We build belt-driven axes for a large maker of packaging machines, which reopens our prices every January.
We need an AC servo motor of frame size 80, coupled to the load without a gearbox.

1. Rating: 750 W, 2.4 N m continuous at 3000 rpm, 7.1 N m peak, 4500 rpm at most, both ways. Our three-phase 200 V drive gives 4 A continuous and 12 A peak (rms).
2. Rotor inertia of at least 1.3 × 10⁻⁴ kg m², to suit heavy belt loads.
3. Shaft loads while running: 392 N radial at the middle of the shaft end with 147 N thrust. Bearing life 20,000 h at 3000 rpm.
4. Mounting: 80 mm square flange, pilot 70 h7 by 3 mm, four M5 screws on a 90 mm circle, driven from behind the flange. Shaft 19 h6, 35 mm from the mounting face, with a 6 × 6 × 22 key and an M5 centre thread.
5. At most 140 mm behind the mounting face and 3 kg. Three sides stay within the flange's square; on the fourth, the lead exits and the bend of their leads may reach 70 mm from the axis.
6. IP65 except at shaft and plugs. Machine oil reaches the shaft.
7. Winding below 130 °C at continuous rating, in 40 °C air, on a 250 × 250 × 6 mm aluminium plate.
8. Position feedback of 20 bits a turn, on 5 V and an RS-485 pair.
9. Two leads, at least 150 mm free, ending in Mini Universal MATE-N-LOK plugs of four and six ways. The power lead must be replaceable without disturbing windings or shaft.
10. Insulation to stand 1500 V to the frame; frame earthed through the power lead.
11. No holding brake.
12. 50,000 a year at 60 euros ex works, then 3% less each year.

You have machining, grinding, presswork, welding, winding, moulding and board assembly, with outside foundries, forges, extruders, sintering, heat treatment, gear cutting, rubber and magnet suppliers.

**Design reasoning**

**What the drive and the shaft ask**

2.4 N m at 314 rad/s is 754 W, so torque and power agree. With 4 A available I need at least 0.60 N m/A hot, and I aim for 0.63. At 4500 rpm that constant gives 0.63 × 471 / 3 = 99 V a phase, or 171 V between lines, which leaves 29 V of the drive's 200 for the winding's own drop.

The radial load acts 17.5 mm outside the mounting face. With bearing centres 10.5 and 94.5 mm behind the face, the front bearing carries 392 × 112 / 84 = 523 N and the rear one 131 N.

**Twelve teeth in a tight tube**

I choose twelve slots and eight poles. A closed ring of laminations is simpler to stamp, but a winding needle must pass through each slot, and I would expect about 40% copper. If each tooth is wound alone before the ring is closed, 41 turns of 0.8 mm wire fill 20.6 of 38 mm² on each side, or 54%. At 4 A that wire carries 8 A/mm² and loses about 50 W; at 40% fill the loss would be near 67 W. Heat is a hard limit here, so I take the separate teeth. Each is a 50 mm pack of 0.5 mm M400-50A sheet, stacked in the die. A round dovetail joins it to the next tooth. PBT end insulators and polyester slot liners keep the wire off the iron, and a ring board behind the coils makes the star.

The housing is shrunk over the ring, 0.09 mm tight on 75 mm. At 100 °C the aluminium has grown away by 0.06 to 0.07 mm, and the 0.02 to 0.03 mm left still holds tens of newton metres against 7.1, if bore and ring get tolerances that keep it; none are set yet. Alumina-filled epoxy then ties coils and end turns to the housing, so that they do not have to cool through air.

For the housing I compare a die casting with an extrusion. A casting needs about 1.5° of draft, which is 2.4 mm over 92 mm, and four long screw holes to drill. Extruded 6063 gives the holes with the section. The price aim settles it. The section has four lobes, 51 mm wide and 80 mm across. Between them flutes run in to a radius of 39.9 mm, which leaves 5.1 mm from wall to M5 centre, where the screw's head needs 4.25 mm.

Both brackets are A380 die castings, turned where they fit. Four M4 screws, 103 mm long, go from notches in the front flange through the housing into threads in the rear bracket. Their heads are 4 mm high in notches 4.5 mm deep, so the machine's face closes over them. Each sits in one corner of a lobe, since the square's own corners belong to the mounting screws.

**Inertia without a flywheel**

A light, spoked rotor with a steel disc behind it could reach the inertia, but it adds a part and length. Two solid sintered-iron cores, 38.6 mm across, give it directly: cores 0.7, magnets 0.45, shaft 0.2, end plates 0.1, the rest 0.05, together 1.5 × 10⁻⁴ kg m². Pressed iron also brings the magnet ribs and keyway out of the die, which suits the price.

Eight neodymium magnets lie on each core. At 4500 rpm each pulls outward with 0.0067 × 0.021 × 471² = 31 N, which loads the 0.2 mm glass band to 8 MPa of the hundreds it bears. The band leaves 0.5 mm of running gap. Eight poles and twelve slots cog 24 times a turn, every 15°, so I turn the second core over and its row lands 7.5° off the first. The end plates are brass, so that they do not short the magnets, and are drilled for balance.

The torque reverses constantly, and a key alone would hammer. The cores are therefore pressed on, 0.007 to 0.037 mm tight. Even the loosest pair, with half its grip lost to surface smoothing, holds some 30 N m; the key only sets the angle.

**Keeping the disc still**

A magnet and chip on the shaft end would be the cheapest encoder, but I would not promise 20 bits from it beside this rotor. I use a glass disc with 2048 lines, interpolated 512 times: 1,048,576 steps. At 15 mm radius a line pair is 0.046 mm wide, so the disc is centred under a microscope while the shaft turns in its own bearings.

The gap from disc to sensor is 0.7 mm. If the front bearing located the shaft, about 102 mm of steel and aluminium growing apart would move the disc by 0.07 mm over a 60 °C rise, and end play would add to that. I locate the rear bearing instead, 18 mm from the disc. The front 6204 slides in its seat against a wave washer of 126 N.

The price is that the small 6202 takes all the thrust: 147 + 126 = 273 N. With C3 clearance its equivalent load is about 0.45 kN, so (7.8 / 0.45)³ × 10⁶ / (60 × 3000) gives about 29,000 h. Normal clearance would use up that margin, so C3 is part of the order. A hardened plate clamps the outer ring, and a circlip holds the inner one.

The shaft is C45. Bending at the front bearing is 392 N × 28 mm = 11 N m, or 14 MPa on 20 mm, tripled at a notch, against some 200 in fatigue, so standard seats set its size, not strength. The 19 h6 begins at the front bearing, and a 19 × 27 × 4 seal runs on it. A 20 mm seal would need a thicker track, which would take the first 3 of the 35 mm that the brief wants at 19 h6. The seal's lip faces outward, toward the oil.

**Getting the wires out dry**

The power lead has four 0.75 mm² cores. They are insulated with ETFE because they end beside hot coils. Three end in a latching plug that reaches the ring board through a window in the housing, and the fourth in an earth lug on the housing. A moulded cap covers both. Its front wall is open at the rim, so it drops over a ready-made lead, and changing that lead takes two cap screws, the plug and the lug. A crimped flange on the jacket takes pull and twist, and the earth core is looped so that it goes taut last.

The encoder lead leaves through the rear cover under its own small outlet, squeezed in a rubber bush. O-rings with 20% squeeze seal the brackets. Flat gaskets, 2 mm thick and held at 1.5 mm by hard stops, seal cover and cap.

Bearings, seal, O-rings, magnets, disc, sensor, connectors and small screws are bought.

**Order of work**

Teeth are wound, slid into a ring and soldered to the board. The housing goes over them at 150 °C, then comes the potting, then the 1500 V test, while a failure costs only a stator. The power lead and cap follow. The front bearing is wider than the stator's bore, so rotor and front bracket enter together from the front. The rear bracket, its bearing, the clamp plate and the encoder follow from behind. The angle left between disc and rotor is to be stored in the encoder's controller, still to be drawn. The oil seal then goes on over a thin sleeve, which keeps its lip off the keyway's edges, and the key follows. For service the outlet's two screws free the encoder lead, the cover comes off with four more, and the encoder is then open.

**Against the brief**

- Torque: 4 A × 0.63 = 2.5 N m continuous. At 12 A the straight line gives 7.6 N m, and saturation should leave about 7.1. To be tested, with no margin at peak; if drag and iron loss leave too little, the stack must grow.
- Speed of 4500 rpm: 171 of 200 V between lines; the winding's drop and cold, stronger magnets are to be worked out, then the speed tested.
- Inertia: met, 1.5 × 10⁻⁴ kg m² against 1.3.
- Bearing life: met for fatigue, about 29,000 h against 20,000 at the rear bearing, the worse one; grease life when hot must be worked out before release.
- Mounting: met, with pilot 70 h7 and holes for M5 on 90 mm. The shaft is 19 h6 right from the face. The pilot and seal stand round its first 3 mm, so a hub has the outer 32 mm and must be set clear of the pilot, as no step stops it.
- Size: met, 127 of 140 mm behind the face, and about 63 of 70 mm from the axis to the outside of the encoder lead, where it bends over the power cap. The other sides stay within the square.
- Mass: met. I aimed at 2.5 kg and the pieces add up to about 2.7 kg, still below 3 kg.
- IP65: to be tested. The lip seal faces the oil, but its track needs a hardness specified.
- Winding temperature: to be tested. I estimate 114 °C on the stated plate. On one of 170 × 160 mm it would be about 129 °C, so a smaller plate means derating.
- Feedback: 20 bits by design; accuracy to be tested. Interpolator, controller and RS-485 driver aren't on the drawn board yet and must be added.
- Leads: met, about 170 and 200 mm free against 150, and the power lead changes from outside.
- Insulation: every stator to be tested. Earthing: the path runs through lug, housing, bare end faces and frame screws; its resistance is to be tested.
- Brake: none, so an unpowered shaft turns freely.
- Price: not costed. Quotes must show whether 60 euros holds, and where 3% a year can come from. The extrusion, the die-cast brackets, the sintered cores and the stacking die serve it.

Two weak spots remain. The inner power connector may reach 112 to 124 °C, so it must be the 125 °C grade, whose order number is still to be confirmed. That leaves 1 °C, so a cooler place or hotter type must be found. And there is no temperature sensor; the drive has to protect the winding from its current alone. Whether it can must be asked of the buyer; if not, a sensor must be added.

design.py (build123d, millimetres) builds the pieces and their assembly, and ends with product, the parts list, where each made piece names the folder of its shop programs. Part 1 of 2:

FILE: design.py
"""AC servo motor, frame 80, 750 W, 200 V, 3000 rpm, high inertia, with leads."""
import math

from build123d import *


# ---- Outline and heights
FRAME = 80
LOBE, LOBE_R = 51, 3
FLUTE_D, FLUTE_BLEND = 79.8, 5
HOUSING_Z, HOUSING_L = 25, 92
NECK_H, FLANGE_H, FLANGE_R, FLANGE_EDGE = 2, 8, 5, 0.4
FACE_Z = HOUSING_Z + HOUSING_L + NECK_H + FLANGE_H
LEAD_IN = 0.5
SLIP = 0.04  # comes off each spigot
DRAFT, CAST_DRAFT, CORE_DRAFT, MOULD_R = 1, 1.5, 3, 0.6
M3_CORE, M3_CLEAR, M4_CLEAR = 2.5, 3.4, 4.5
SHEET_RUBBER, GASKET_T = 2, 1.5  # 40 Shore A, as cut and as squeezed: sheet 0.25 under size is still squeezed 14%

# ---- Mounting face of frame 80: pilot 70 h7, four holes for M5 on PCD 90
PILOT_D, PILOT_H = 70, 3
MOUNT_PCD, MOUNT_D = 90, 6

# ---- Frame screws, in one corner of each lobe
TIE_X, TIE_Y = 35.5, -21
NOTCH_W, NOTCH_DEEP = 8, 4.5
TIE_D, TIE_PITCH, TIE_L, TIE_THREAD = 4, 0.7, 103, 14
TIE_SHANK, TIE_HEAD_D, TIE_HEAD_H, TIE_KEY, TIE_SOCKET = 3.55, 7, 4, 3, 2.2  # head as ISO 4762 M4

# ---- Housing
PANEL_W, PANEL_DEEP = 32, 0.15
FRONT_BORE, REAR_BORE = 75, 73
WINDOW_Z, WINDOW_W, WINDOW_H, WINDOW_R = 38.5, 12, 8, 2.5  # the phase plug goes in here
EARTH_X, EARTH_Z = -11, 37.3
STATOR_PIN_D, STATOR_PIN_L, STATOR_PIN_Z = 2.5, 3, 54.5  # clocks the stator
CORD, GROOVE_W, GROOVE_DEEP = 1.5, 2.1, 1.2  # O-rings, squeezed 20%

# ---- Stator: 12 slots, 8 poles, 41 turns a tooth, 0.63 N m/A when hot
SLOTS, STATOR_BORE, SHRINK_FIT = 12, 46, 0.09  # at 100 C the housing still grips by 0.03
STATOR_D = FRONT_BORE + SHRINK_FIT
# Class B. At 4 A the wire carries 8 A/mm2 and loses about 50 W; potting leads the heat from wire and end turns to the housing
STACK_Z, SHEET, SHEETS = 51.5, 0.5, 100
STACK = SHEET * SHEETS
TOOTH_W, TIP_W, TIP_LAND, SLOT_IN, SLOT_OUT, SLOT_R = 6.6, 10.8, 23.2, 24.15, 32.95, 0.4
RIB_AT, RIB_R, RIB_OUT, RIB_PLAY = 35.8, 0.9, 0.6, 0.01
BACK_GROOVE = (STATOR_PIN_D + 0.06, 1.2)
DIMPLES, DIMPLE_D, DIMPLE_H = [(0, 27), (-5.5, 35), (5.5, 35)], 1.2, 0.25
PEGS, PEG_HOLE, PEG_D, PEG_L = [(-1.3, 34.7), (1.3, 34.7)], 1.5, 1.45, 2.5
FILM, LINER_IN, LINER_OUT, CUFF = 0.25, 6.2, 8.7, 2
GUIDE_IN, GUIDE_OUT, GUIDE_DRAFT = (12, 1), (17, 2.6), 0.5  # width and thickness
GUIDE_IN_H, GUIDE_OUT_H, BOARD_SEAT, SADDLE_R = 6.5, 7, 8, 0.8
WIRE, ENAMELLED, WIRE_PITCH, COIL_LAYERS = 0.8, 0.83, 0.84, (9, 9, 9, 9, 5)  # turns in each layer
WIRE_LIFT = WIRE_PITCH / 2  # from what it lies on to the wire's middle
NESTED, CROSSED = 0.73, 0.92  # a layer's rise where it lies in the grooves of the one below, and where it crosses them
COIL_X, COIL_Y = TOOTH_W / 2 + FILM + WIRE_LIFT, SLOT_OUT - FILM - WIRE_LIFT
COIL_END, COIL_R, COIL_EASE, COIL_SWING = 3.5, 1.5, 0.2, 0.2
BOARD_T = 1.6
TAIL_Y, TAIL_R, TAIL_L, TAIL_SLOT, TAIL_HOLE = 33.5, 1, BOARD_SEAT + BOARD_T + 1, 1, 1.2
COIL_TAILS = [(5.2, TAIL_Y), (-7.05, TAIL_Y)]
TAIL_BENDS = (2.6, 3.1, 5.8)  # beyond the stack: the starting tail's two, and the end tail's
POST_AT, BOARD_POST_D, BOARD_POST_L, POST_HOLE = (7.3, 33.8), 1.2, 3.2, 1.4
RING_ID, RING_OD, RING_Z = 39, 72.4, STACK_Z - BOARD_SEAT - BOARD_T
POTTING_ENDS, POTTING_BORE, POTTING_COVER, POTTING_FILM = (40, 109), 37.6, 0.8, 0.25

# ---- Phase socket and plug: Micro-Fit 3.0, three ways; the plug passes between the tails of one coil
PORT_X, PORT_Y, PORT_PITCH = -(COIL_TAILS[0][0] + COIL_TAILS[1][0]) / 2, -32.3, 3
PORT_SIZE, PORT_WAY, PORT_DEEP, PORT_CATCH = (12.65, 4.37, 9.9), 2.6, 7, 0.8
PHASE_PLUG_SIZE, LATCH_W, LATCH_T = (9.85, 4.2, 7), 3.4, 0.8

# ---- Rotor: inertia 1.5e-4 kg m2
POLES, STAGGER = 8, 7.5
CORE_D, CORE_BORE, CORE_L = 38.6, 22, STACK / 2
CORE_RIB_W, CORE_RIB_H = 0.9, 0.6
CORE_KEY_W, CORE_KEY_L, CORE_KEY_DEEP, CORE_KEYWAY = 4, 45, 2.5, 1.8  # DIN 6885
CORE_KEYWAY_R = 0.5  # rounder than the standard's, for a sintered hub that is pressed on
MAGNET_T, MAGNET_EDGE, MAGNET_ARC, BOND = 3, 1.2, 42, 0.03
ROTOR_D = CORE_D + 2 * MAGNET_T
PLATE_T, TAPE_T = 1.5, 0.2

# ---- Bearings (bore, outside, width, inner ring's outside) and seal
FRONT_BEARING, FRONT_BEARING_Z = (20, 47, 14, 28.6), 109.5
FRONT_SEAT_D = FRONT_BEARING[1] + 0.02  # G7: the outer ring slides
REAR_BEARING, REAR_BEARING_Z = (15, 35, 11, 21.4), 27
WAVE_ID, WAVE_OD, WAVE_T, WAVE_GAP, WAVE_PRESS, WAVES = 40, 46.4, 0.5, 1.5, 0.1, 4
SEAL_D, SEAL_H, SEAL_DEEP = 27, 4, 4.2
CLIP_GROOVE, CLIP_GROOVE_W, CLIP_T = 14.3, 1.1, 1  # DIN 471, 15
CLAMP_ID, CLAMP_OD, CLAMP_T, CLAMP_PCD, CLAMP_PINCH = 30, 48, 1.5, 41, 0.2  # the bearing may be 0.12 under its width

# ---- Shaft: end 19 h6 with keyway 6 P9 to DIN 6885 and an M5 centre thread
SHAFT_D, SHAFT_OUT = 19, 35
TIP_Z = FACE_Z + SHAFT_OUT
KEY_W, KEY_L, KEY_Z, KEY_ANGLE, KEYWAY_L, KEYWAY_DEEP = 6, 22, TIP_Z - 14, 120, 25, 3.5
TIP_THREAD, TIP_THREAD_L, TIP_DRILL_L = 5, 10, 13
SHAFT_Z, STUB_D, STUB_L, STUB_THREAD_L, STUB_DRILL_L = 16.5, 8, 5.5, 9, 11
COLLAR_D, WAIST_D = 25, 20
# The end's 19 h6 begins at the front bearing, so that the seal runs on it too
BEARING_FIT, CORE_FIT, STUB_FIT = 0.006, 0.035, -0.02  # both bearing seats are k5, for bearings of clearance C3; the cores' seat is r5 in H7
KEY_FIT = 0.03  # comes off both keyways: P9 grips a stock key

# ---- Front bracket, inside
FRONT_SPIGOT_L, FRONT_BOSS_D, FRONT_POCKET_D, FRONT_POCKET_Z, SHAFT_HOLE = 5, 53, 67.5, -2, 23
FRONT_BOSS_Z = -16
RIB_T, FRONT_RIBS, CAST_R = 2.4, 8, 1
LOBE_CORE_D, LOBE_CORE_Z = 5, -2.5

# ---- Rear bracket
REAR_FLANGE_T, REAR_INSET, LUG_D, REAR_SPIGOT_L = 5.5, 1.7, 7.8, 6
DISH_D, PAD_D, PAD_H = 67, 49, 1.4
REAR_BOSS_D, LIP_T, LIP_D, SCREW_BOSS_D, EAR_BOSS_D, EAR_BOSS_H = 41, 1.5, 30, 7, 6, 3.5
WEB_Z = REAR_BEARING_Z + PAD_H

# ---- Encoder
HUB_D, HUB_FLANGE_D, HUB_FLANGE_T, HUB_NOSE, HUB_GAP, HUB_EDGE = 12, 20, 2, 1.5, 0.2, 0.3
PIN_D, PIN_L, PIN_Z, PIN_FIT, PIN_SLOT_W, PIN_SLOT_R = 2, 4, 19.6, 0.02, 2.06, 2.6
DISC_D, DISC_BORE, DISC_T, DISC_Z, DISC_GLUE = 36, 12.6, 1, 14, 0.05
TRACK_R, LAMP_ANGLE, LAMP_D, LAMP_L, LAMP_LEG = 15, 150, 3, 4.2, 1.6
HOLDER_Z, HOLDER_WALL, HOLDER_PLAY, SHELF_Z, SHELF_ID = 12.4, 2, 0.1, 5.5, 15
EAR_PCD, EAR_SPAN, EAR_W, EAR_T = 59, 65.4, 9, 2.5
SLEEVE_D, SLEEVE_BORE, SLEEVE_FIT = 4, 2.7, 0.08
POST_PCD, POST_D, TAPPING_PILOT, TAPPING_CLEAR = 44.6, 5.2, 1.8, 2.4
DOWEL_AT, DOWEL_D, DOWEL_ANGLES = 25.4, 1.4, (40, 140)
LAMP_WAY_AT, LAMP_WAY_D, LAMP_PITCH = 21, 4.4, 2
ENCODER_BOARD_D, ENCODER_BOARD_HOLE = 55, 7
SOCKET_Y, SOCKET_SIZE, SOCKET_PITCH, SOCKET_WAYS = -22, (9.5, 4.1, 4.25), 1.25, 5
SOCKET_DEEP, BOARD_PLUG_L, BOARD_PLUG_FIT = 3, 5.7, 0.04
SENSOR_SIZE = (5, 5, 0.9)

# ---- Rear cover
COVER_H, COVER_R, COVER_FLOOR, COVER_WALL, SKIRT_T = 24.7, 1.5, 2.5, 3.6, 1.4
LEDGE_Z = HOUSING_Z - REAR_FLANGE_T - GASKET_T
COVER_NOTCH = 5  # from the frame screw to each end of the notch
COVER_SCREW_X, COVER_SCREW_Y, WELL_D, WELL_Z, WELL_BOSS_D, STOP_D = 34.5, 20, 6, 14.5, 10, 5.8
TIE_TUBE_D, TIE_TUBE_BORE = 8.6, 5

# ---- Encoder lead outlet; places on its gable are (height, distance from the axis)
ENCODER_LEAD_D, OUTLET_Z = 6.2, 13.8
OUTLET_W, OUTLET_R, OUTLET_WALL, OUTLET_EDGE = 24.4, 4, 1.4, 1
OUTLET_KNEE, OUTLET_RIDGE, OUTLET_BROW = (1.5, 47), (10.5, 52), (22.4, 46.4)
OUTLET_SCREW_X, OUTLET_SCREW_Y, OUTLET_SEAT, OUTLET_POCKET_D, OUTLET_MOUTH = 8.3, 3, 7.7, 4.6, (7.8, 6.6)
BUSH_D, BUSH_L, BUSH_SQUEEZE, GLAND_D, OUTLET_BOSS_D, OUTLET_PILOT_L = 9.6, 4.2, 0.6, 12, 4.4, 7.2
GLAND_H = BUSH_L - BUSH_SQUEEZE

# ---- Power lead cap
POWER_LEAD_D, POWER_LEAD_H = 7, 4.7
CAP_W, CAP_L, CAP_Z, CAP_TOP, CAP_R, CAP_BEVEL, CAP_WALL = 37, 26, 45, 53, 1, (3.3, 3), 2
CAP_H = CAP_TOP - FRAME / 2 - GASKET_T
CAP_SCREW_X, CAP_POCKET_D, CAP_SEAT = 13.6, 6.4, 3.1
CAP_THREAD_L, CAP_DRILL_L, CAP_STOP_D = 4.2, 5, 5.2  # blind, so that no water follows the screws in
GROMMET_NECK, GROMMET_W, GROMMET_T, GROMMET_SQUEEZE = 9.2, 13, 3, 0.3
LEAD_STOP_T, LEAD_STOP_L = 0.7, 2  # a sleeve crimped on each lead's jacket
STOP_FLANGE, FERRULE_L, KEEPER_T, KEEPER_PLAY = (13, 9.4, 1.2), 3.6, 1.5, 0.05  # the power lead's sleeve has a flange
CAP_GASKET_WINDOWS, CAP_GASKET_R = [(28.4, 6.4, -7.7), (15, 13.9, -3.95)], 2.5  # width, length and middle of each

# ---- Plugs: Mini Universal MATE-N-LOK, 4.14 pitch
PLUG_PITCH, PLUG_BODY_L, PLUG_NOSE_L, PLUG_WALL = 4.14, 15, 8.5, 0.8
ENCODER_WAYS = (4, 5, 2, 3, 6)  # 5 V, 0 V, PS, /PS and shield, as the drive's cable has them; way 1, in the latch's row, is empty
PHASE_WIRE, SIGNAL_WIRE, LAMP_WIRE = 1.8, 1, 0.8
TOOTHED_T, LUG_T, LUG_L, BARREL_D, BARREL_L = 0.4, 0.8, 6.5, 2.8, 3.4  # earth joint

# ---- Labels, left blank
LABEL_T, LABEL_SIZE, LABEL_Z, LABEL_R = 0.1, (25, 18), 13, 1
WARNING_SIDE, WARNING_AT = 16, (3, 74)

UP = (Align.CENTER, Align.CENTER, Align.MIN)
DOWN = (Align.CENTER, Align.CENTER, Align.MAX)


def polar(radius, angle):
    return radius * math.cos(math.radians(angle)), radius * math.sin(math.radians(angle))


def rise(run, angle):
    return run * math.tan(math.radians(angle))


def quarters(x, y):
    """The same place in each of the four lobes."""
    return [(x, y), (-y, x), (-x, -y), (y, -x)]


def thirds(pcd):
    return [polar(pcd / 2, 90 + 120 * k) for k in range(3)]


def cover_side(z):
    """Half the cover's width at a height."""
    return FRAME / 2 - rise(COVER_H - z, DRAFT)


TIES = quarters(TIE_X, TIE_Y)
MOUNTS = quarters(*polar(MOUNT_PCD / 2, 45))
COVER_SCREWS = quarters(COVER_SCREW_X, COVER_SCREW_Y)
EARS = [(EAR_PCD / 2, 0), (-EAR_PCD / 2, 0)]
OUTLET_SCREWS = [(-OUTLET_SCREW_X, OUTLET_SCREW_Y), (OUTLET_SCREW_X, OUTLET_SCREW_Y)]
OUTLET = Plane((0, -FRAME / 2, OUTLET_Z), x_dir=(1, 0, 0), z_dir=(0, -1, 0))
CAP = Plane((0, -FRAME / 2 - GASKET_T, CAP_Z), x_dir=(1, 0, 0), z_dir=(0, -1, 0))
EARTH = Plane((EARTH_X, -FRAME / 2 - TOOTHED_T, EARTH_Z), x_dir=(0, 0, -1), z_dir=CAP.z_dir)
PORT = Plane((PORT_X, PORT_Y, RING_Z - PORT_SIZE[1] / 2), x_dir=CAP.x_dir, z_dir=CAP.z_dir)


def outline(inset=0.0):
    """The section that housing, cover and brackets share: four lobes, and flutes that clear the mounting screws."""
    across, lobe = FRAME - 2 * inset, LOBE - 2 * inset
    with BuildSketch() as sketch:
        Rectangle(across, lobe)
        Rectangle(lobe, across)
        Circle(FLUTE_D / 2 - inset)
        fillet([v for v in sketch.vertices() if max(abs(v.X), abs(v.Y)) < across / 2 - 1], FLUTE_BLEND + inset)
        fillet([v for v in sketch.vertices() if max(abs(v.X), abs(v.Y)) > across / 2 - 0.01], max(LOBE_R - inset, 1))
    return sketch.sketch


def half_section(*points):
    """A closed profile of (radius, z) to revolve about the axis; a third number rounds that corner."""
    with BuildSketch(Plane.XZ) as sketch:
        Polygon(*[point[:2] for point in points], align=None)
        for r, z, rounding in (point for point in points if len(point) == 3):
            fillet(sketch.vertices().sort_by_distance((r, z, 0))[0], rounding)
    return sketch.sketch


def keyhole(width, length):
    """A round end at the origin, running out along +x."""
    with BuildSketch() as sketch:
        Circle(width / 2)
        Rectangle(length, width, align=(Align.MIN, Align.CENTER))
    return sketch.sketch


def spigot(bore, root, end):
    """A bracket's spigot from its shoulder to its end, with the O-ring's groove and a lead-in, as (radius, z)."""
    r, way = (bore - SLIP) / 2, math.copysign(1, end - root)
    near, far = ((root + end) / 2 + side * way * GROOVE_W / 2 for side in (-1, 1))
    floor = bore / 2 - GROOVE_DEEP
    return [(r, root), (r, near), (floor, near), (floor, far), (r, far), (r, end - way * LEAD_IN), (r - LEAD_IN, end)]


# ---------------------------------------------------------------- frame

NECK_Z = -FLANGE_H - NECK_H
FRONT_END = NECK_Z - FRONT_SPIGOT_L
FRONT_FLOOR = FRONT_BEARING_Z - FACE_Z + FRONT_BEARING[2] + WAVE_GAP
SEAL_FLOOR = PILOT_H - SEAL_DEEP


def front_pockets():
    """The cored pockets between bearing boss, ribs and spigot, and one in each lobe's corner that has no screw."""
    with BuildSketch(Plane.XY.offset(FRONT_END)) as sketch:
        Circle(FRONT_POCKET_D / 2)
        Circle(FRONT_BOSS_D / 2 + rise(FRONT_END - FRONT_BOSS_Z, CORE_DRAFT), mode=Mode.SUBTRACT)
        with PolarLocations(FRONT_POCKET_D / 2, FRONT_RIBS):
            Rectangle(FRONT_POCKET_D / 2, RIB_T, mode=Mode.SUBTRACT)
        fillet(sketch.vertices(), 2 * CAST_R)
    with BuildPart() as pockets:
        extrude(sketch.sketch, FRONT_POCKET_Z - FRONT_END, dir=(0, 0, 1), taper=CORE_DRAFT)
        fillet(pockets.edges().group_by(Axis.Z)[-1], CAST_R)
        with BuildSketch(Plane.XY.offset(NECK_Z - 1)):
            with Locations(*quarters(TIE_X, -TIE_Y)):
                Circle(LOBE_CORE_D / 2)
        extrude(amount=LOBE_CORE_Z - NECK_Z + 1, taper=CAST_DRAFT)
        fillet(pockets.edges().filter_by_position(Axis.Z, LOBE_CORE_Z - 0.01, LOBE_CORE_Z + 0.01).filter_by(GeomType.CIRCLE), CAST_R)
    return pockets.part


def make_front_bracket():
    """Origin: the middle of the mounting face."""
    seat, seal, boss = FRONT_SEAT_D / 2, SEAL_D / 2, FRONT_BOSS_D / 2
    with BuildPart() as bracket:
        with BuildSketch(Plane.XY.offset(-FLANGE_H)):
            RectangleRounded(FRAME, FRAME, FLANGE_R)
        extrude(amount=FLANGE_H, taper=CAST_DRAFT)
        chamfer(bracket.edges().group_by(Axis.Z)[-1], FLANGE_EDGE)
        extrude(Pos(0, 0, -FLANGE_H) * outline(), -NECK_H, taper=CAST_DRAFT)
        revolve(half_section((0, 0), (PILOT_D / 2, 0), (PILOT_D / 2, PILOT_H - LEAD_IN), (PILOT_D / 2 - LEAD_IN, PILOT_H), (0, PILOT_H)), Axis.Z)
        revolve(half_section((0, NECK_Z), *spigot(FRONT_BORE, NECK_Z, FRONT_END), (boss + rise(FRONT_END - FRONT_BOSS_Z, CORE_DRAFT), FRONT_END),
                             (boss, FRONT_BOSS_Z), (0, FRONT_BOSS_Z)), Axis.Z)
        add(front_pockets(), mode=Mode.SUBTRACT)
        revolve(half_section((0, FRONT_BOSS_Z), (seat + LEAD_IN, FRONT_BOSS_Z), (seat, FRONT_BOSS_Z + LEAD_IN), (seat, FRONT_FLOOR), (SHAFT_HOLE / 2, FRONT_FLOOR),
                             (SHAFT_HOLE / 2, SEAL_FLOOR), (seal, SEAL_FLOOR), (seal, PILOT_H - LEAD_IN), (seal + LEAD_IN, PILOT_H), (0, PILOT_H)), Axis.Z, mode=Mode.SUBTRACT)
        for k in range(4):
            extrude(Rot(0, 0, 90 * k) * Pos(TIE_X, TIE_Y) * keyhole(NOTCH_W, NOTCH_W), -NOTCH_DEEP, taper=CORE_DRAFT, mode=Mode.SUBTRACT)
        with Locations(*TIES):
            Hole(M4_CLEAR / 2)
        with Locations(*MOUNTS):
            Hole(MOUNT_D / 2)
    return bracket.part


def housing_section():
    """The extruded profile, less its bore."""
    with BuildSketch() as sketch:
        add(outline())
        with Locations((FRAME / 2, 0), (-FRAME / 2, 0)):
            Rectangle(2 * PANEL_DEEP, PANEL_W, mode=Mode.SUBTRACT)
        with Locations(*TIES):
            Circle(M4_CLEAR / 2, mode=Mode.SUBTRACT)
    return sketch.sketch


CAP_TAPS, EARTH_TAP = [(x, CAP_Z - HOUSING_Z) for x in (-CAP_SCREW_X, CAP_SCREW_X)], (EARTH_X, EARTH_Z - HOUSING_Z)
STATOR_PIN_HOLE = (0, STATOR_PIN_Z - HOUSING_Z)
HOUSING_BORE = [(FRONT_BORE / 2 + LEAD_IN, HOUSING_L), (FRONT_BORE / 2, HOUSING_L - 2 * LEAD_IN), (FRONT_BORE / 2, STACK_Z - HOUSING_Z),
                (REAR_BORE / 2, STACK_Z - HOUSING_Z), (REAR_BORE / 2, 2 * LEAD_IN), (REAR_BORE / 2 + LEAD_IN, 0)]


def make_housing():
    """Origin: the middle of the rear end. The stator is shrunk in against the step of the bore."""
    with BuildPart() as housing:
        extrude(housing_section(), HOUSING_L)
        revolve(half_section((0, HOUSING_L), *HOUSING_BORE, (0, 0)), Axis.Z, mode=Mode.SUBTRACT)
        with BuildSketch(Plane.XZ.offset(FRAME / 2)):
            with Locations((PORT_X, WINDOW_Z - HOUSING_Z)):
                RectangleRounded(WINDOW_W, WINDOW_H, WINDOW_R)
            with Locations(EARTH_TAP):
                Circle(3 / 2)
            with Locations(STATOR_PIN_HOLE):
                Circle((STATOR_PIN_D - PIN_FIT) / 2)
        extrude(amount=-FRAME / 4, mode=Mode.SUBTRACT)
        for d, depth in ((3, CAP_THREAD_L), (M3_CORE, CAP_DRILL_L)):
            with BuildSketch(Plane.XZ.offset(FRAME / 2)):
                with Locations(*CAP_TAPS):
                    Circle(d / 2)
            extrude(amount=-depth, mode=Mode.SUBTRACT)
    return housing.part


REAR_PAD = REAR_BEARING_Z - HOUSING_Z + CLAMP_PINCH
REAR_WEB = WEB_Z - HOUSING_Z
REAR_FLOOR = REAR_BEARING_Z - HOUSING_Z + REAR_BEARING[2]
REAR_TOP = REAR_FLOOR + LIP_T


def rear_flange():
    """The rear bracket's flange: it lies inside the cover's skirt, and a lug for each frame screw shows in a notch."""
    with BuildSketch() as sketch:
        add(outline(REAR_INSET))
        with Locations(*TIES):
            Circle(LUG_D / 2)
        fillet([v for v in sketch.vertices() if any(abs(math.dist((v.X, v.Y), tie) - LUG_D / 2) < 0.01 for tie in TIES)
                and min(abs(abs(c) - half + REAR_INSET) for c in (v.X, v.Y) for half in (FRAME / 2, LOBE / 2)) < 0.01], CAST_R)
    return sketch.sketch


def rear_bosses():
    """On the web's inner side: the bearing boss with its three screw bosses, and a boss for each of the holder's screws."""
    with BuildPart() as bosses:
        with Locations((0, 0, REAR_SPIGOT_L)):
            Cylinder(DISH_D / 2 + 2, 1, align=DOWN)
        with BuildSketch(Plane.XY.offset(REAR_SPIGOT_L)) as boss:
            Circle(REAR_BOSS_D / 2)
            with Locations(*thirds(CLAMP_PCD)):
                Circle(SCREW_BOSS_D / 2)
            fillet([v for v in boss.vertices() if abs(math.hypot(v.X, v.Y) - REAR_BOSS_D / 2) < 0.01 and abs(v.Y) > 0.01], 2 * CAST_R)
        extrude(amount=REAR_TOP - REAR_SPIGOT_L, taper=CORE_DRAFT)
        with BuildSketch(Plane.XY.offset(REAR_SPIGOT_L)):
            with Locations(*EARS):
                Circle(EAR_BOSS_D / 2)
        extrude(amount=EAR_BOSS_H, taper=CORE_DRAFT)
        web = bosses.faces().filter_by(Plane.XY).sort_by(Axis.Z)[1]
        fillet([edge for root in web.inner_wires() for edge in root.edges()], CAST_R)
    return bosses.part


def rear_dish(floor=REAR_WEB):
    """The hollow that the encoder stands in, from the axis to the rim of its floor, as (radius, z)."""
    return [(0, -REAR_FLANGE_T), (DISH_D / 2, -REAR_FLANGE_T), (DISH_D / 2 - rise(REAR_FLANGE_T + floor, CORE_DRAFT), floor)]


def make_rear_bracket():
    """Origin: the middle of the face that bears on the housing"""
    seat = REAR_BEARING[1] / 2
    with BuildPart() as bracket:
        extrude(rear_flange(), -REAR_FLANGE_T, taper=CAST_DRAFT)
        revolve(half_section((0, 0), *spigot(REAR_BORE, 0, REAR_SPIGOT_L), (0, REAR_SPIGOT_L)), Axis.Z)
        add(rear_bosses())
        revolve(half_section(*rear_dish(), (PAD_D / 2, REAR_WEB), (PAD_D / 2, REAR_PAD), (seat + LEAD_IN, REAR_PAD), (seat, REAR_PAD + LEAD_IN), (seat, REAR_FLOOR),
                             (LIP_D / 2, REAR_FLOOR), (LIP_D / 2, REAR_TOP), (0, REAR_TOP)), Axis.Z, mode=Mode.SUBTRACT)
        with Locations(*TIES):
            Hole(TIE_D / 2)
        with Locations(*COVER_SCREWS, *thirds(CLAMP_PCD)):
            Hole(3 / 2)
        with Locations(*EARS):
            Hole(2.5 / 2)
    return bracket.part


def make_frame_screw():
    """Origin: under the head. The shank stays at the diameter that the thread is rolled from."""
    r, shank, head, end = TIE_D / 2, TIE_SHANK / 2, TIE_HEAD_D / 2, TIE_THREAD - TIE_L
    with BuildPart() as screw:
        revolve(half_section((0, -TIE_L), (r - LEAD_IN, -TIE_L), (r, LEAD_IN - TIE_L), (r, end), (shank, end), (shank, 0), (head, 0),
                             (head, TIE_HEAD_H - 0.4), (head - 0.4, TIE_HEAD_H), (0, TIE_HEAD_H)), Axis.Z)
        with BuildSketch(Plane.XY.offset(TIE_HEAD_H)):
            RegularPolygon(TIE_KEY / 2, 6, major_radius=False)
        extrude(amount=-TIE_SOCKET, mode=Mode.SUBTRACT)
    return screw.part


def make_clamp_plate():
    """A hardened spring plate: it holds the rear bearing's outer ring against the bracket's lip with 500 N or more"""
    # Its screws dish it until it lands on the pad; it is drawn flat
    with BuildPart() as plate:
        with BuildSketch():
            Circle(CLAMP_OD / 2)
            Circle(CLAMP_ID / 2, mode=Mode.SUBTRACT)
            with Locations(*thirds(CLAMP_PCD)):
                Circle(M3_CLEAR / 2, mode=Mode.SUBTRACT)
        extrude(amount=CLAMP_T)
    return plate.part


# ---------------------------------------------------------------- stator, tooth along +y

def mirrored(side):
    """A tooth's outline from its +x half."""
    return [*side, *[(-x, y) for x, y in reversed(side)]]


HALF_SLOT = 180 / SLOTS
RIB, RIB_GROOVE = (Vector(-RIB_OUT, RIB_AT).rotate(Axis.Z, turn) for turn in (HALF_SLOT, -HALF_SLOT))
IRON = mirrored([(TIP_W / 2, STATOR_BORE / 2 - 1), (TIP_W / 2, TIP_LAND), (TOOTH_W / 2, SLOT_IN), (TOOTH_W / 2, SLOT_OUT),
                 (rise(SLOT_OUT, HALF_SLOT), SLOT_OUT), (rise(FRAME / 2, HALF_SLOT), FRAME / 2)])


def segment_outline():
    """A T-shaped segment. Its round dovetail slides into the next one's groove, so that twelve hold together as a ring"""
    with BuildSketch() as sketch:
        Polygon(*IRON, align=None)
        Circle(STATOR_D / 2, mode=Mode.INTERSECT)
        Circle(STATOR_BORE / 2, mode=Mode.SUBTRACT)
        fillet([v for v in sketch.vertices() if abs(abs(v.X) - TOOTH_W / 2) < 0.01], SLOT_R)
        with Locations(RIB):
            Circle(RIB_R)
        with Locations(RIB_GROOVE):
            Circle(RIB_R + RIB_PLAY, mode=Mode.SUBTRACT)
        # Groove for the housing's pin, and holes for the insulators' pegs
        with Locations((0, STATOR_D / 2)):
            RectangleRounded(BACK_GROOVE[0], 2 * BACK_GROOVE[1], SHEET / 2, mode=Mode.SUBTRACT)
        with Locations(*PEGS):
            Circle(PEG_HOLE / 2, mode=Mode.SUBTRACT)
    return sketch.sketch


def make_lamination():
    """The die presses its three half-sheared dimples into the next sheet, so that a tooth leaves the press as one pack"""
    with BuildPart() as lamination:
        extrude(segment_outline(), SHEET)
        with Locations(*DIMPLES):
            Cylinder(DIMPLE_D / 2, SHEET + DIMPLE_H, align=UP)
            Cylinder(DIMPLE_D / 2, DIMPLE_H, align=UP, mode=Mode.SUBTRACT)
    return lamination.part


def make_end_lamination():
    """Every hundredth sheet is pierced in place of the dimples, which parts one pack from the next"""
    with BuildPart() as lamination:
        extrude(segment_outline(), SHEET)
        with Locations(*DIMPLES):
            Hole(DIMPLE_D / 2)
    return lamination.part


def insulator(height, groove_side):
    """Sits on a segment's end: a saddle between an inner and an outer coil guide, and two pegs in the yoke"""
    with BuildPart() as part:
        with BuildSketch(Plane.XZ.offset(GUIDE_IN[1] / 2 - SLOT_IN)) as saddle:
            Trapezoid(TOOTH_W, COIL_END - WIRE_LIFT, 90 - GUIDE_DRAFT, align=(Align.CENTER, Align.MIN))
            fillet(saddle.vertices().group_by(Axis.Y)[-1], SADDLE_R)
        extrude(amount=SLOT_IN - SLOT_OUT - GUIDE_IN[1])
        for y, size, high in ((SLOT_IN - GUIDE_IN[1] / 2, GUIDE_IN, GUIDE_IN_H), (SLOT_OUT + GUIDE_OUT[1] / 2, GUIDE_OUT, height)):
            with BuildSketch():
                with Locations((0, y)):
                    Rectangle(*size)
                Circle(RING_OD / 2, mode=Mode.INTERSECT)
                # The next segment's dovetail slides past here
                with Locations((groove_side * RIB_GROOVE.X, RIB_GROOVE.Y)):
                    Circle(RIB_R + 0.1, mode=Mode.SUBTRACT)
            extrude(amount=high, taper=GUIDE_DRAFT)
        with BuildSketch():
            with Locations(*PEGS):
                Circle(PEG_D / 2)
        extrude(amount=-PEG_L, taper=DRAFT)
    return part.part


def make_end_insulator():
    return insulator(GUIDE_OUT_H, 1)


def flipped(points):
    """Places on a piece that is fitted turned over about y."""
    return [(-x, y) for x, y in points]


def make_terminal_insulator():
    """The rear one. Its outer guide holds both tails in slots and seats the ring board; its post enters the board before they do"""
    with BuildPart() as part:
        add(insulator(BOARD_SEAT, -1))
        for place, turn, floor in zip(flipped(COIL_TAILS), (-45, -90), (CUFF, TAIL_BENDS[2] - TAIL_SLOT / 2)):
            extrude(Pos(*place, floor) * Rot(0, 0, turn) * keyhole(TAIL_SLOT, 1.3), BOARD_SEAT, taper=-GUIDE_DRAFT, mode=Mode.SUBTRACT)
        with Locations((-POST_AT[0], POST_AT[1], BOARD_SEAT)):
            Cone(BOARD_POST_D / 2, BOARD_POST_D / 2 - rise(BOARD_POST_L, DRAFT), BOARD_POST_L, align=UP)
        chamfer(part.edges().sort_by(Axis.Z)[-1], BOARD_POST_D / 5)
    return part.part


def make_slot_liner():
    """A channel of polyester film along one flank of the tooth. Its cuffs stand out of the stack and lap both insulators"""
    with BuildPart() as liner:
        with BuildSketch(Plane.XY.offset(-CUFF)) as sketch:
            back, inside = TOOTH_W / 2, TOOTH_W / 2 + FILM
            Polygon((back, SLOT_IN), (LINER_IN, SLOT_IN), (LINER_IN, SLOT_IN + FILM), (inside, SLOT_IN + FILM),
                    (inside, SLOT_OUT - FILM), (LINER_OUT, SLOT_OUT - FILM), (LINER_OUT, SLOT_OUT), (back, SLOT_OUT), align=None)
            fillet([v for v in sketch.vertices() if abs(v.X - inside) < 0.01], FILM)
            fillet([v for v in sketch.vertices() if abs(v.X - back) < 0.01], 2 * FILM)
        extrude(amount=STACK + 2 * CUFF)
    return liner.part


def coil_turns():
    """(y, layer) of each turn. Even layers run inward from the yoke; odd ones run back, in their grooves."""
    turns = []
    for layer, count in enumerate(COIL_LAYERS):
        rows = [COIL_Y - (row + layer % 2 / 2) * WIRE_PITCH for row in range(count)]
        turns += [(y, layer) for y in (rows[::-1] if layer % 2 else rows)]
    return turns


def coil_corners():
    """The wire's corners as (x, z, radius, y before, y after). It steps to the next row or layer at the rear end."""
    turns, corners = coil_turns(), []
    for (y, layer), (to, above) in zip(turns, turns[1:]):
        x, r = COIL_X + layer * NESTED, COIL_R + layer * NESTED
        front, rear = STACK + COIL_END + layer * NESTED, -COIL_END - layer * CROSSED
        middle = y + math.copysign(WIRE_LIFT + COIL_SWING * (above - layer), to - y)
        corners += [(x, front, r, y, y), (-x, front, r, y, y), (-x, rear, r, y, middle), (COIL_X + above * NESTED, rear, r, middle, to)]
    return corners + [(x, front, r, to, to), (COIL_TAILS[1][0], front, r, to, to)]


def coil_tails():
    """The corners of both tails, in the wire's direction: from the ring board into the slot, and from the slot to the board."""
    (start, end), (near, far, out), last = COIL_TAILS, TAIL_BENDS, coil_turns()[-1][0]
    return ([(*start, -TAIL_L), (*start, -far), (COIL_X, COIL_Y, -near), (COIL_X, COIL_Y, 0)],
            [(end[0], last, 0), (end[0], last, -out), (*end, -out), (*end, -TAIL_L)])


def make_coil():
    """Enamelled wire in five ordered layers; both tails are stripped and go down through the ring board"""
    ways = [Vector(0, 0, 1), Vector(-1, 0, 0), Vector(0, 0, -1), Vector(1, 0, 0)]
    start, end = coil_tails()
    at = start[-1]
    with BuildPart() as coil:
        with BuildLine() as path:
            FilletPolyline(*start, radius=TAIL_R)
            for k, (x, z, r, before, after) in enumerate(coil_corners()):
                into, out = ways[k % 4], ways[(k + 1) % 4]
                centre, ease = Vector(x, before, z) + (out - into) * r, COIL_EASE * (before != after)
                arc = [centre + (into * math.sin(t * math.pi / 2) - out * math.cos(t * math.pi / 2)) * r + Vector(0, (after - before) * t, 0)
                       for t in (n / 8 for n in range(9))]
                first, last = arc[0] - into * ease, arc[-1] + out * ease
                Line(at, first)
                if ease:
                    Spline(first, *arc[1:-1], last, tangents=(into, out))
                else:
                    TangentArc(first, last, tangent=into)
                at = last
            FilletPolyline(at, *end[1:], radius=TAIL_R)
        with BuildSketch(Plane(start[0])):
            Circle(ENAMELLED / 2)
        sweep(path=path.wire())
    return coil.part


def tooth_angle(k):
    """Tooth 1 stands behind the lead window; teeth 0, 1 and 2 begin the phases U, V and W."""
    return 180 + (k - 1) * 360 / SLOTS


def on_tooth(k, places):
    return [tuple(Vector(x, y).rotate(Axis.Z, tooth_angle(k)))[:2] for x, y in places]


TAIL_HOLES = [hole for k in range(SLOTS) for hole in on_tooth(k, COIL_TAILS)]
POST_HOLES = [hole for k in range(SLOTS) for hole in on_tooth(k, [POST_AT])]


def make_ring_board():
    """Joins four coils in series in each phase, and the phases in a star. All its joints are soldered on its open rear face"""
    with BuildPart() as board:
        with BuildSketch():
            Circle(RING_OD / 2)
            Circle(RING_ID / 2, mode=Mode.SUBTRACT)
            for d, places in ((TAIL_HOLE, TAIL_HOLES), (POST_HOLE, POST_HOLES)):
                with Locations(*places):
                    Circle(d / 2, mode=Mode.SUBTRACT)
        extrude(amount=BOARD_T)
    return board.part


def make_potting():
    """Resin, cast under vacuum round a mandrel and a dummy plug"""
    # It soaks in between the wires too; each wound tooth is left free as a whole
    (rear, front), seat, flank = POTTING_ENDS, STACK_Z - BOARD_SEAT, WIRE_LIFT - COIL_TAILS[1][0]
    neck, back = rise(SLOT_IN, HALF_SLOT) - POTTING_FILM / 2, SLOT_OUT + GUIDE_OUT[1] + POTTING_FILM / 2
    wound = mirrored([(GUIDE_IN[0] / 2, SLOT_IN - GUIDE_IN[1]), (GUIDE_IN[0] / 2, SLOT_IN), (neck, SLOT_IN), (flank, SLOT_IN + rise(flank - neck, 90 - HALF_SLOT)),
                      (flank, SLOT_OUT - FILM), (LINER_OUT, SLOT_OUT - FILM), (LINER_OUT, SLOT_OUT), (GUIDE_OUT[0] / 2, SLOT_OUT), (GUIDE_OUT[0] / 2, back)])
    with BuildPart() as potting:
        revolve(half_section((POTTING_BORE / 2, rear), (REAR_BORE / 2, rear), (REAR_BORE / 2, STACK_Z), (FRONT_BORE / 2, STACK_Z), (FRONT_BORE / 2, front),
                             (STATOR_BORE / 2, front), (STATOR_BORE / 2, seat + POTTING_COVER), (POTTING_BORE / 2, seat + POTTING_COVER)), Axis.Z)
        for points, outside, z, height in ((IRON, FRAME, STACK_Z, STACK), (wound, RING_OD, seat, BOARD_SEAT + STACK + GUIDE_OUT_H)):
            with BuildSketch(Plane.XY.offset(z)):
                with PolarLocations(0, SLOTS):
                    Polygon(*points, align=None)
                Circle(outside / 2, mode=Mode.INTERSECT)
            extrude(amount=height, mode=Mode.SUBTRACT)
        add(Pos(0, 0, RING_Z) * ring(RING_ID, RING_OD, BOARD_T), mode=Mode.SUBTRACT)
        for d, length, places in ((TAIL_HOLE, TAIL_L - BOARD_SEAT, TAIL_HOLES), (BOARD_POST_D, BOARD_POST_L, POST_HOLES)):
            with Locations(*[(x, y, seat) for x, y in places]):
                Cylinder(d / 2, length, align=DOWN, mode=Mode.SUBTRACT)
        with Locations(PORT):
            Box(*PORT_SIZE, align=DOWN, mode=Mode.SUBTRACT)
            Box(PHASE_PLUG_SIZE[0] + 0.2, *PORT_SIZE[1:], align=UP, mode=Mode.SUBTRACT)
    return potting.part


def port_ways(size):
    """Three square ways; two cut corners on the middle one key the plug."""
    with BuildSketch() as sketch:
        Rectangle(size, size)
        chamfer(sketch.vertices().group_by(Axis.Y)[-1], size / 4)
        with GridLocations(2 * PORT_PITCH, 0, 2, 1):
            Rectangle(size, size)
    return sketch.sketch


def make_phase_socket():
    """Origin: the middle of its mouth, which faces +z. The board lies on its +y side."""
    side = -PORT_SIZE[1] / 2
    with BuildPart() as socket:
        Box(*PORT_SIZE, align=DOWN)
        extrude(port_ways(PORT_WAY), -PORT_DEEP, mode=Mode.SUBTRACT)
        with BuildSketch(Plane.YZ):
            Polygon((side, -0.5), (side - PORT_CATCH, -2), (side - PORT_CATCH, -2.5), (side, -2.5), align=None)
        extrude(amount=LATCH_W / 2, both=True)
    return socket.part


def make_phase_plug():
    """Origin: the middle of the shoulder that meets the socket's mouth. Its latch hooks behind the socket's catch, and a press on its tail frees it."""
    body, hook, length = -PHASE_PLUG_SIZE[1] / 2, -PORT_SIZE[1] / 2 - 0.2, PHASE_PLUG_SIZE[2]
    arm = hook - PORT_CATCH
    with BuildPart() as plug:
        Box(*PHASE_PLUG_SIZE, align=UP)
        extrude(port_ways(PORT_WAY - 0.1), 0.2 - PORT_DEEP)
        with BuildSketch(Plane.YZ):
            Polygon((body, 3.5), (arm, 3.5), (arm, length), (arm - LATCH_T, length), (arm - LATCH_T, -4.5), (arm, -4.5), (hook, -3), (hook, -2.55), (arm, -2.55),
                    (arm, 2.5), (body, 2.5), align=None)
        extrude(amount=LATCH_W / 2, both=True)
        with BuildSketch(Plane.XY.offset(length)):
            with GridLocations(PORT_PITCH, 0, 3, 1):
                Rectangle(PHASE_WIRE + 0.4, PHASE_WIRE + 0.4)
        extrude(amount=-2, mode=Mode.SUBTRACT)
    return plug.part


# ---------------------------------------------------------------- rotor

# Diameter of each step of the shaft and the height at which it ends, from the rear
SHAFT_STEPS = [(STUB_D + STUB_FIT, SHAFT_Z + STUB_L), (REAR_BEARING[0] + BEARING_FIT, REAR_BEARING_Z + REAR_BEARING[2]), (WAIST_D, STACK_Z - PLATE_T - 1),
               (CORE_BORE + CORE_FIT, STACK_Z + STACK + PLATE_T), (COLLAR_D, FRONT_BEARING_Z), (FRONT_BEARING[0] + BEARING_FIT, FRONT_BEARING_Z + FRONT_BEARING[2] + LEAD_IN),
               (SHAFT_D, TIP_Z)]
SHAFT_L = TIP_Z - SHAFT_Z
# Diameter of the seat, height of the middle, length, width and depth of each keyway
KEYWAYS = [(SHAFT_D, KEY_Z, KEYWAY_L, KEY_W, KEYWAY_DEEP), (CORE_BORE, STACK_Z + CORE_L, CORE_KEY_L + 0.2, CORE_KEY_W, CORE_KEY_DEEP)]


def shaft_profile(steps=SHAFT_STEPS):
    """(radius, z) from the rear end to the tip, with a lead-in at each outside corner."""
    points, z = [], 0
    radii = [0] + [d / 2 for d, _ in steps] + [0]
    for k, (d, end) in enumerate(steps):
        r, end = d / 2, end - SHAFT_Z
        before, after = (other if r - other < 1.5 * LEAD_IN else r - LEAD_IN for other in (radii[k], radii[k + 2]))
        points += [(before, z), (r, z + LEAD_IN)] if r > radii[k] else [(r, z)]
        points += [(r, end - LEAD_IN), (after, end)] if r > radii[k + 2] else [(r, end)]
        z = end
    return list(dict.fromkeys(points))


def make_shaft():
    """Origin: the rear end."""
    with BuildPart() as shaft:
        revolve(half_section((0, 0), *shaft_profile(), (0, SHAFT_L)), Axis.Z)
        with Locations((0, 0, REAR_BEARING_Z - SHAFT_Z)):
            add(ring(CLIP_GROOVE, COLLAR_D, -CLIP_GROOVE_W), mode=Mode.SUBTRACT)
        for d, z, length, width, deep in KEYWAYS:
            with BuildSketch(Plane((d / 2 - deep, 0, z - SHAFT_Z), x_dir=(0, 0, 1), z_dir=(1, 0, 0))):
                SlotOverall(length, width - KEY_FIT)
            extrude(amount=2 * deep, mode=Mode.SUBTRACT)
        # Slot for the encoder hub's pin
        extrude(Plane((PIN_SLOT_R, 0, PIN_Z + LEAD_IN - SHAFT_Z), x_dir=(0, 0, -1), z_dir=(1, 0, 0)) * keyhole(PIN_SLOT_W, STUB_L), STUB_D, mode=Mode.SUBTRACT)
        for end, way, d, core, thread, drilled in ((SHAFT_L, -1, TIP_THREAD, 4.2, TIP_THREAD_L, TIP_DRILL_L), (0, 1, 3, M3_CORE, STUB_THREAD_L, STUB_DRILL_L)):
            hole = [(0, 0), (d / 2, 0), (d / 2, thread), (core / 2, thread), (core / 2, drilled), (0, drilled + rise(core / 2, 31))]
            revolve(half_section(*[(r, end + way * z) for r, z in hole]), Axis.Z, mode=Mode.SUBTRACT)
    return shaft.part


def ring(bore, outside, height):
    with BuildPart() as part:
        with BuildSketch():
            Circle(outside / 2)
            Circle(bore / 2, mode=Mode.SUBTRACT)
        extrude(amount=height)
    return part.part


def core_section(bore=CORE_BORE):
    """Eight ribs space the magnets; they stand half the stagger off the keyway's line"""
    with BuildSketch() as sketch:
        Circle(CORE_D / 2)
        with PolarLocations(CORE_D / 2, POLES, 180 / POLES + STAGGER / 2):
            RectangleRounded(2 * CORE_RIB_H, CORE_RIB_W, CORE_RIB_W / 4)
        Circle(bore / 2, mode=Mode.SUBTRACT)
        RectangleRounded(CORE_BORE / 2 + CORE_KEYWAY, CORE_KEY_W + 2 * KEY_FIT, CORE_KEYWAY_R, align=(Align.MIN, Align.CENTER), mode=Mode.SUBTRACT)
    return sketch.sketch


def make_rotor_core():
    """Solid iron for the flux and a high inertia. Two sit on one key, the second turned over, which staggers the rows"""
    with BuildPart() as core:
        extrude(core_section(), CORE_L)
        for z, way in ((0, 1), (CORE_L, -1)):
            revolve(half_section((0, z), (CORE_BORE / 2 + LEAD_IN, z), (CORE_BORE / 2 - LEAD_IN, z + 2 * way * LEAD_IN), (0, z + 2 * way * LEAD_IN)), Axis.Z, mode=Mode.SUBTRACT)
    return core.part


def make_balance_plate():
    """Closes the magnet rows at each end, and is drilled to balance the rotor"""
    with BuildPart() as plate:
        Cylinder(ROTOR_D / 2, PLATE_T, align=UP)
        Hole(CORE_BORE / 2)
    return plate.part


def make_magnet():
    """Thin at its edges against cogging"""
    seat, half = CORE_D / 2 + BOND, MAGNET_ARC / 2
    with BuildPart() as magnet:
        with BuildSketch():
            with BuildLine():
                ThreePointArc(polar(seat, -half), (seat, 0), polar(seat, half))
                ThreePointArc(polar(seat + MAGNET_EDGE, -half), (ROTOR_D / 2, 0), polar(seat + MAGNET_EDGE, half))
                for angle in (-half, half):
                    Line(polar(seat, angle), polar(seat + MAGNET_EDGE, angle))
            make_face()
        extrude(amount=CORE_L, dir=(0, 0, 1))
    return magnet.part


def make_magnet_binding():
    return ring(ROTOR_D, ROTOR_D + 2 * TAPE_T, STACK + 2 * PLATE_T)


def make_key(length, width):
    """Lies along x, on z = 0."""
    with BuildPart() as key:
        with BuildSketch():
            SlotOverall(length, width)
        extrude(amount=width)
        chamfer(key.edges().filter_by(Plane.XY), 0.25)
    return key.part


# ---------------------------------------------------------------- encoder

HUB_Z = DISC_Z + DISC_T + DISC_GLUE - HUB_NOSE
HUB_L = SHAFT_Z + STUB_L - HUB_Z
HUB_FLOOR = SHAFT_Z - HUB_GAP - HUB_Z
HOLDER_H = WEB_Z - HOLDER_Z
LAMP = polar(TRACK_R, LAMP_ANGLE)
LAMP_Z = HOLDER_Z + SHELF_Z + HOLDER_WALL
DOWELS = [polar(DOWEL_AT, angle) for angle in DOWEL_ANGLES]
LAMP_HOLES = [tuple(Vector(LAMP_WAY_AT, side * LAMP_PITCH / 2).rotate(Axis.Z, LAMP_ANGLE))[:2] for side in (-1, 1)]


def make_encoder_hub():
    """Origin: its nose. Steel, which grows nearly as the glass does. A pin clocks it, and one screw draws it against the shaft's shoulder"""
    r, flange, bore, edge = HUB_D / 2, HUB_FLANGE_D / 2, STUB_D / 2, HUB_EDGE
    with BuildPart() as hub:
        revolve(half_section((M3_CLEAR / 2, 0), (r - edge, 0), (r, edge), (r, HUB_NOSE), (flange, HUB_NOSE), (flange, HUB_NOSE + HUB_FLANGE_T),
                             (r, HUB_NOSE + HUB_FLANGE_T), (r, HUB_L - edge), (r - edge, HUB_L), (bore + edge, HUB_L), (bore, HUB_L - edge),
                             (bore, HUB_FLOOR), (M3_CLEAR / 2, HUB_FLOOR)), Axis.Z)
        with Locations(Plane((r, 0, PIN_Z - HUB_Z), z_dir=(1, 0, 0))):
            Hole((PIN_D - PIN_FIT) / 2, r)
    return hub.part


def make_code_disc():
    """It lies on a film of elastic glue with 0.3 free round the hub's nose, so that it can be centred and turned to any angle"""
    with BuildPart() as disc:
        add(ring(DISC_BORE, DISC_D, DISC_T))
        chamfer(disc.edges().filter_by(GeomType.CIRCLE), 0.2)
    return disc.part

def make_encoder_holder():
    """Origin: the board's seat. It holds the lamp and screens the disc; its screws bear on a metal sleeve in each ear"""
    bore, top = PAD_D / 2 + HOLDER_PLAY, SHELF_Z + HOLDER_WALL
    outside, waist = bore + HOLDER_WALL, bore - rise(HOLDER_H - top, DRAFT)
    with BuildPart() as holder:
        revolve(half_section((waist + rise(SHELF_Z, DRAFT), 0), (outside - rise(HOLDER_H, DRAFT), 0), (outside, HOLDER_H), (bore + 0.3, HOLDER_H), (bore, HOLDER_H - 0.3), (waist, top, MOULD_R),
                             (SHELF_ID / 2, top), (SHELF_ID / 2, SHELF_Z), (waist, SHELF_Z, MOULD_R)), Axis.Z)
        with BuildSketch(Plane.XY.offset(HOLDER_H)):
            RectangleRounded(EAR_SPAN, EAR_W, EAR_W / 4)
            Circle(bore + HOLDER_WALL / 2, mode=Mode.SUBTRACT)
        extrude(amount=-EAR_T, taper=DRAFT)
        with BuildSketch(Plane.XY.offset(HOLDER_H)):
            with Locations(*EARS):
                Circle((SLEEVE_D - SLEEVE_FIT) / 2)
        extrude(amount=-EAR_T, mode=Mode.SUBTRACT)
        with BuildSketch(Plane.XY.offset(SHELF_Z)):
            with PolarLocations(POST_PCD / 2, 3, 90):
                add(keyhole(POST_D, bore + HOLDER_WALL / 4 - POST_PCD / 2))
        extrude(amount=-SHELF_Z, taper=DRAFT)
        with BuildSketch():
            with Locations(*thirds(POST_PCD)):
                Circle(TAPPING_PILOT / 2)
        extrude(amount=top, mode=Mode.SUBTRACT)
        with BuildSketch():
            with Locations(*DOWELS):
                Circle(DOWEL_D / 2)
        extrude(amount=-BOARD_T, taper=DRAFT)
        with Locations(LAMP):
            Hole(LAMP_D / 2 + BOND)
        with Locations(polar(LAMP_WAY_AT, LAMP_ANGLE)):
            Hole(LAMP_WAY_D / 2)
    return holder.part


# The encoder board lies parts down
ENCODER_BOARD_HOLES = [(ENCODER_BOARD_HOLE, [(0, 0)]), (TAPPING_CLEAR, flipped(thirds(POST_PCD))), (DOWEL_D + 0.1, flipped(DOWELS))]


def make_encoder_board():
    with BuildPart() as board:
        with BuildSketch():
            Circle(ENCODER_BOARD_D / 2)
            for d, places in [*ENCODER_BOARD_HOLES, (LAMP_WIRE, flipped(LAMP_HOLES))]:
                with Locations(*places):
                    Circle(d / 2, mode=Mode.SUBTRACT)
        extrude(amount=BOARD_T)
    return board.part


def make_lamp():
    """Origin: under the flange; it shines along -z."""
    with BuildPart() as lamp:
        Cylinder(LAMP_D / 2, LAMP_L, align=DOWN)
        fillet(lamp.edges().sort_by(Axis.Z)[0], LAMP_D / 2 - 0.1)
        Cylinder(LAMP_D / 2 + 0.4, 0.8, align=UP)
        with GridLocations(0, LAMP_PITCH, 1, 2):
            Box(0.5, 0.5, LAMP_LEG, align=UP)
    return lamp.part


def make_photo_sensor():
    with BuildPart() as sensor:
        Box(*SENSOR_SIZE, align=UP)
    return sensor.part


SOCKET_MOUTH = (SOCKET_SIZE[0] - 2, SOCKET_SIZE[2] - 1.2)


def make_board_socket():
    """JST GH, side entry, its mouth toward -y."""
    with BuildPart() as socket:
        Box(*SOCKET_SIZE, align=UP)
        with BuildSketch(Plane.XZ.offset(SOCKET_SIZE[1] / 2)):
            with Locations((0, SOCKET_SIZE[2] / 2)):
                Trapezoid(*SOCKET_MOUTH, 80)
        extrude(amount=-SOCKET_DEEP, mode=Mode.SUBTRACT)
    return socket.part


def make_board_plug():
    """Origin: the middle of its nose. Its slanted sides key it."""
    with BuildPart() as plug:
        with BuildSketch(Plane.XZ):
            Trapezoid(*[size + BOARD_PLUG_FIT for size in SOCKET_MOUTH], 80)
        extrude(amount=BOARD_PLUG_L)
        with BuildSketch(Plane.XZ.offset(BOARD_PLUG_L)):
            with GridLocations(SOCKET_PITCH, 0, SOCKET_WAYS, 1):
                Rectangle(SIGNAL_WIRE + 0.05, SIGNAL_WIRE + 0.4)
        extrude(amount=-2, mode=Mode.SUBTRACT)
    return plug.part


# ---------------------------------------------------------------- covers

def cover_skin():
    with BuildPart() as skin:
        extrude(Pos(0, 0, COVER_H) * outline(), -COVER_H, taper=DRAFT)
        fillet(skin.edges().group_by(Axis.Z)[0], COVER_R)
    return skin.part


def cover_room():
    """The inside of the cover: the encoder's room, and above the gasket's ledge the skirt round the rear bracket."""
    with BuildPart() as room:
        extrude(Pos(0, 0, LEDGE_Z) * outline(COVER_WALL), COVER_FLOOR - LEDGE_Z, taper=DRAFT)
        # Bosses for the cover's screws, and tubes that press the gasket round the frame screws' holes
        for d, places in ((WELL_BOSS_D, COVER_SCREWS), (TIE_TUBE_D, TIES)):
            with Locations(*places):
                Cone(d / 2 + rise(LEDGE_Z, DRAFT), d / 2, LEDGE_Z, align=UP, mode=Mode.SUBTRACT)
        fillet(room.edges().group_by(Axis.Z)[0], MOULD_R)
        extrude(Pos(0, 0, COVER_H) * outline(SKIRT_T), LEDGE_Z - COVER_H, taper=DRAFT)
        with Locations(*[(x, y, COVER_FLOOR) for x, y in TIES]):
            Cone(TIE_TUBE_BORE / 2 - rise(LEDGE_Z - COVER_FLOOR, DRAFT), TIE_TUBE_BORE / 2, LEDGE_Z - COVER_FLOOR, align=UP)
    return room.part


def make_rear_cover():
    """Origin: the middle of the rear face."""
    boss_h = OUTLET_SEAT - OUTLET_WALL
    with BuildPart() as cover:
        add(cover_skin())
        # Gland and screw bosses under the outlet
        with BuildSketch(OUTLET.offset(GLAND_H)):
            Circle(GLAND_D / 2)
            with Locations((0, OUTLET_SCREW_Y)):
                Rectangle(2 * OUTLET_SCREW_X, OUTLET_BOSS_D - 2)
        extrude(amount=-GLAND_H - 1, taper=-DRAFT)
        with BuildSketch(OUTLET.offset(boss_h)):
            with Locations(*OUTLET_SCREWS):
                Circle(OUTLET_BOSS_D / 2)
        extrude(amount=-boss_h - 1, taper=-DRAFT)
        add(cover_room(), mode=Mode.SUBTRACT)
        with Locations(OUTLET):
            Cone(BUSH_D / 2, BUSH_D / 2 + rise(BUSH_L, DRAFT), BUSH_L, align=UP, mode=Mode.SUBTRACT)
            Cone(ENCODER_LEAD_D / 2 + 0.1, ENCODER_LEAD_D / 2 + 0.1 + rise(BUSH_L, DRAFT), BUSH_L, align=DOWN, mode=Mode.SUBTRACT)
            with Locations(*[(x, y, boss_h) for x, y in OUTLET_SCREWS]):
                Cylinder(TAPPING_PILOT / 2, OUTLET_PILOT_L, align=DOWN, mode=Mode.SUBTRACT)
        # Notches in the skirt at the frame screws
        for k in range(4):
            with BuildSketch(Plane.XY.offset(COVER_H).rotated((0, 0, 90 * k))):
                with Locations((TIE_X + 0.3, TIE_Y - 0.3)):
                    Rectangle(2 * COVER_NOTCH + 0.6, 2 * COVER_NOTCH + 0.6)
            extrude(amount=LEDGE_Z - COVER_H, taper=DRAFT, mode=Mode.SUBTRACT)
        # Screw wells, and stops that limit the gasket's squeeze
        with Locations(*COVER_SCREWS):
            with Locations((0, 0, LEDGE_Z)):
                Cylinder(STOP_D / 2, GASKET_T, align=UP)
            Cone(WELL_D / 2 + rise(WELL_Z, DRAFT), WELL_D / 2, WELL_Z, align=UP, mode=Mode.SUBTRACT)
            Hole(M3_CLEAR / 2)
    return cover.part


def make_cover_gasket():
    """Runs inboard of the cover screws, and shuts the frame screws' holes"""
    notch = STOP_D + 0.4
    with BuildPart() as gasket:
        with BuildSketch():
            add(outline(REAR_INSET + 0.1))
            Circle(DISH_D / 2, mode=Mode.SUBTRACT)
            with Locations(*quarters(COVER_SCREW_X + notch / 2, COVER_SCREW_Y + notch / 2)):
                RectangleRounded(2 * notch, 2 * notch, notch / 2, mode=Mode.SUBTRACT)
        extrude(amount=SHEET_RUBBER)
    return gasket.part


def on_outlet(height, distance):
    """A place on the gable, in the outlet's own y and z."""
    return height - OUTLET_Z, distance - FRAME / 2


OUTLET_RIM = [on_outlet(z, cover_side(z)) for z in (OUTLET_KNEE[0] - 1, OUTLET_BROW[0] + 1)]
OUTLET_H = on_outlet(*OUTLET_RIDGE)[1]
MOUTH_SHIFT = (OUTLET_MOUTH[0] - OUTLET_MOUTH[1]) / 2


def outlet_body(wall=0.0):
    """The outlet's gable, or with a wall the room in it."""
    knee, ridge, brow = (Vector(on_outlet(*place)) - Vector(0, 1.15 * wall) for place in (OUTLET_KNEE, OUTLET_RIDGE, OUTLET_BROW))
    with BuildPart() as body:
        with BuildSketch(Plane.YZ):
            Polygon(*OUTLET_RIM, brow + (brow - ridge) * 0.1, ridge, knee + (knee - ridge) * 0.1, align=None)
        extrude(amount=OUTLET_W, both=True)
        with BuildSketch(Plane.XY.offset(-1)):
            with Locations((0, (knee.X + brow.X) / 2)):
                RectangleRounded(OUTLET_W - 2 * wall, brow.X - knee.X - 2 * wall, OUTLET_R - wall)
        extrude(amount=ridge.Y + 2, taper=DRAFT, mode=Mode.INTERSECT)
        fillet([edge for edge in body.edges() if edge.bounding_box().min.Z > 1], MOULD_R if wall else OUTLET_EDGE)
    return body.part


def outlet_room():
    """Inside the outlet: a tube that presses the bush, and a pad under each screw"""
    with BuildPart() as room:
        add(outlet_body(OUTLET_WALL))
        with BuildSketch(Plane.XY.offset(GLAND_H)):
            with Locations((0, MOUTH_SHIFT)):
                SlotOverall(*[size + 2 * OUTLET_WALL for size in OUTLET_MOUTH], rotation=90)
        extrude(amount=OUTLET_H, taper=-DRAFT, mode=Mode.SUBTRACT)
        with BuildSketch(Plane.XY.offset(OUTLET_SEAT - OUTLET_WALL)):
            with Locations((0, OUTLET_SCREW_Y)):
                Rectangle(OUTLET_W, OUTLET_POCKET_D + 2)
        extrude(amount=OUTLET_H, taper=-DRAFT, mode=Mode.SUBTRACT)
        with BuildSketch(Plane.XY.offset(OUTLET_SEAT - OUTLET_WALL)):
            with Locations(*OUTLET_SCREWS):
                Circle(OUTLET_BOSS_D / 2 + 0.1)
        extrude(amount=-OUTLET_WALL, taper=-DRAFT)
    return room.part
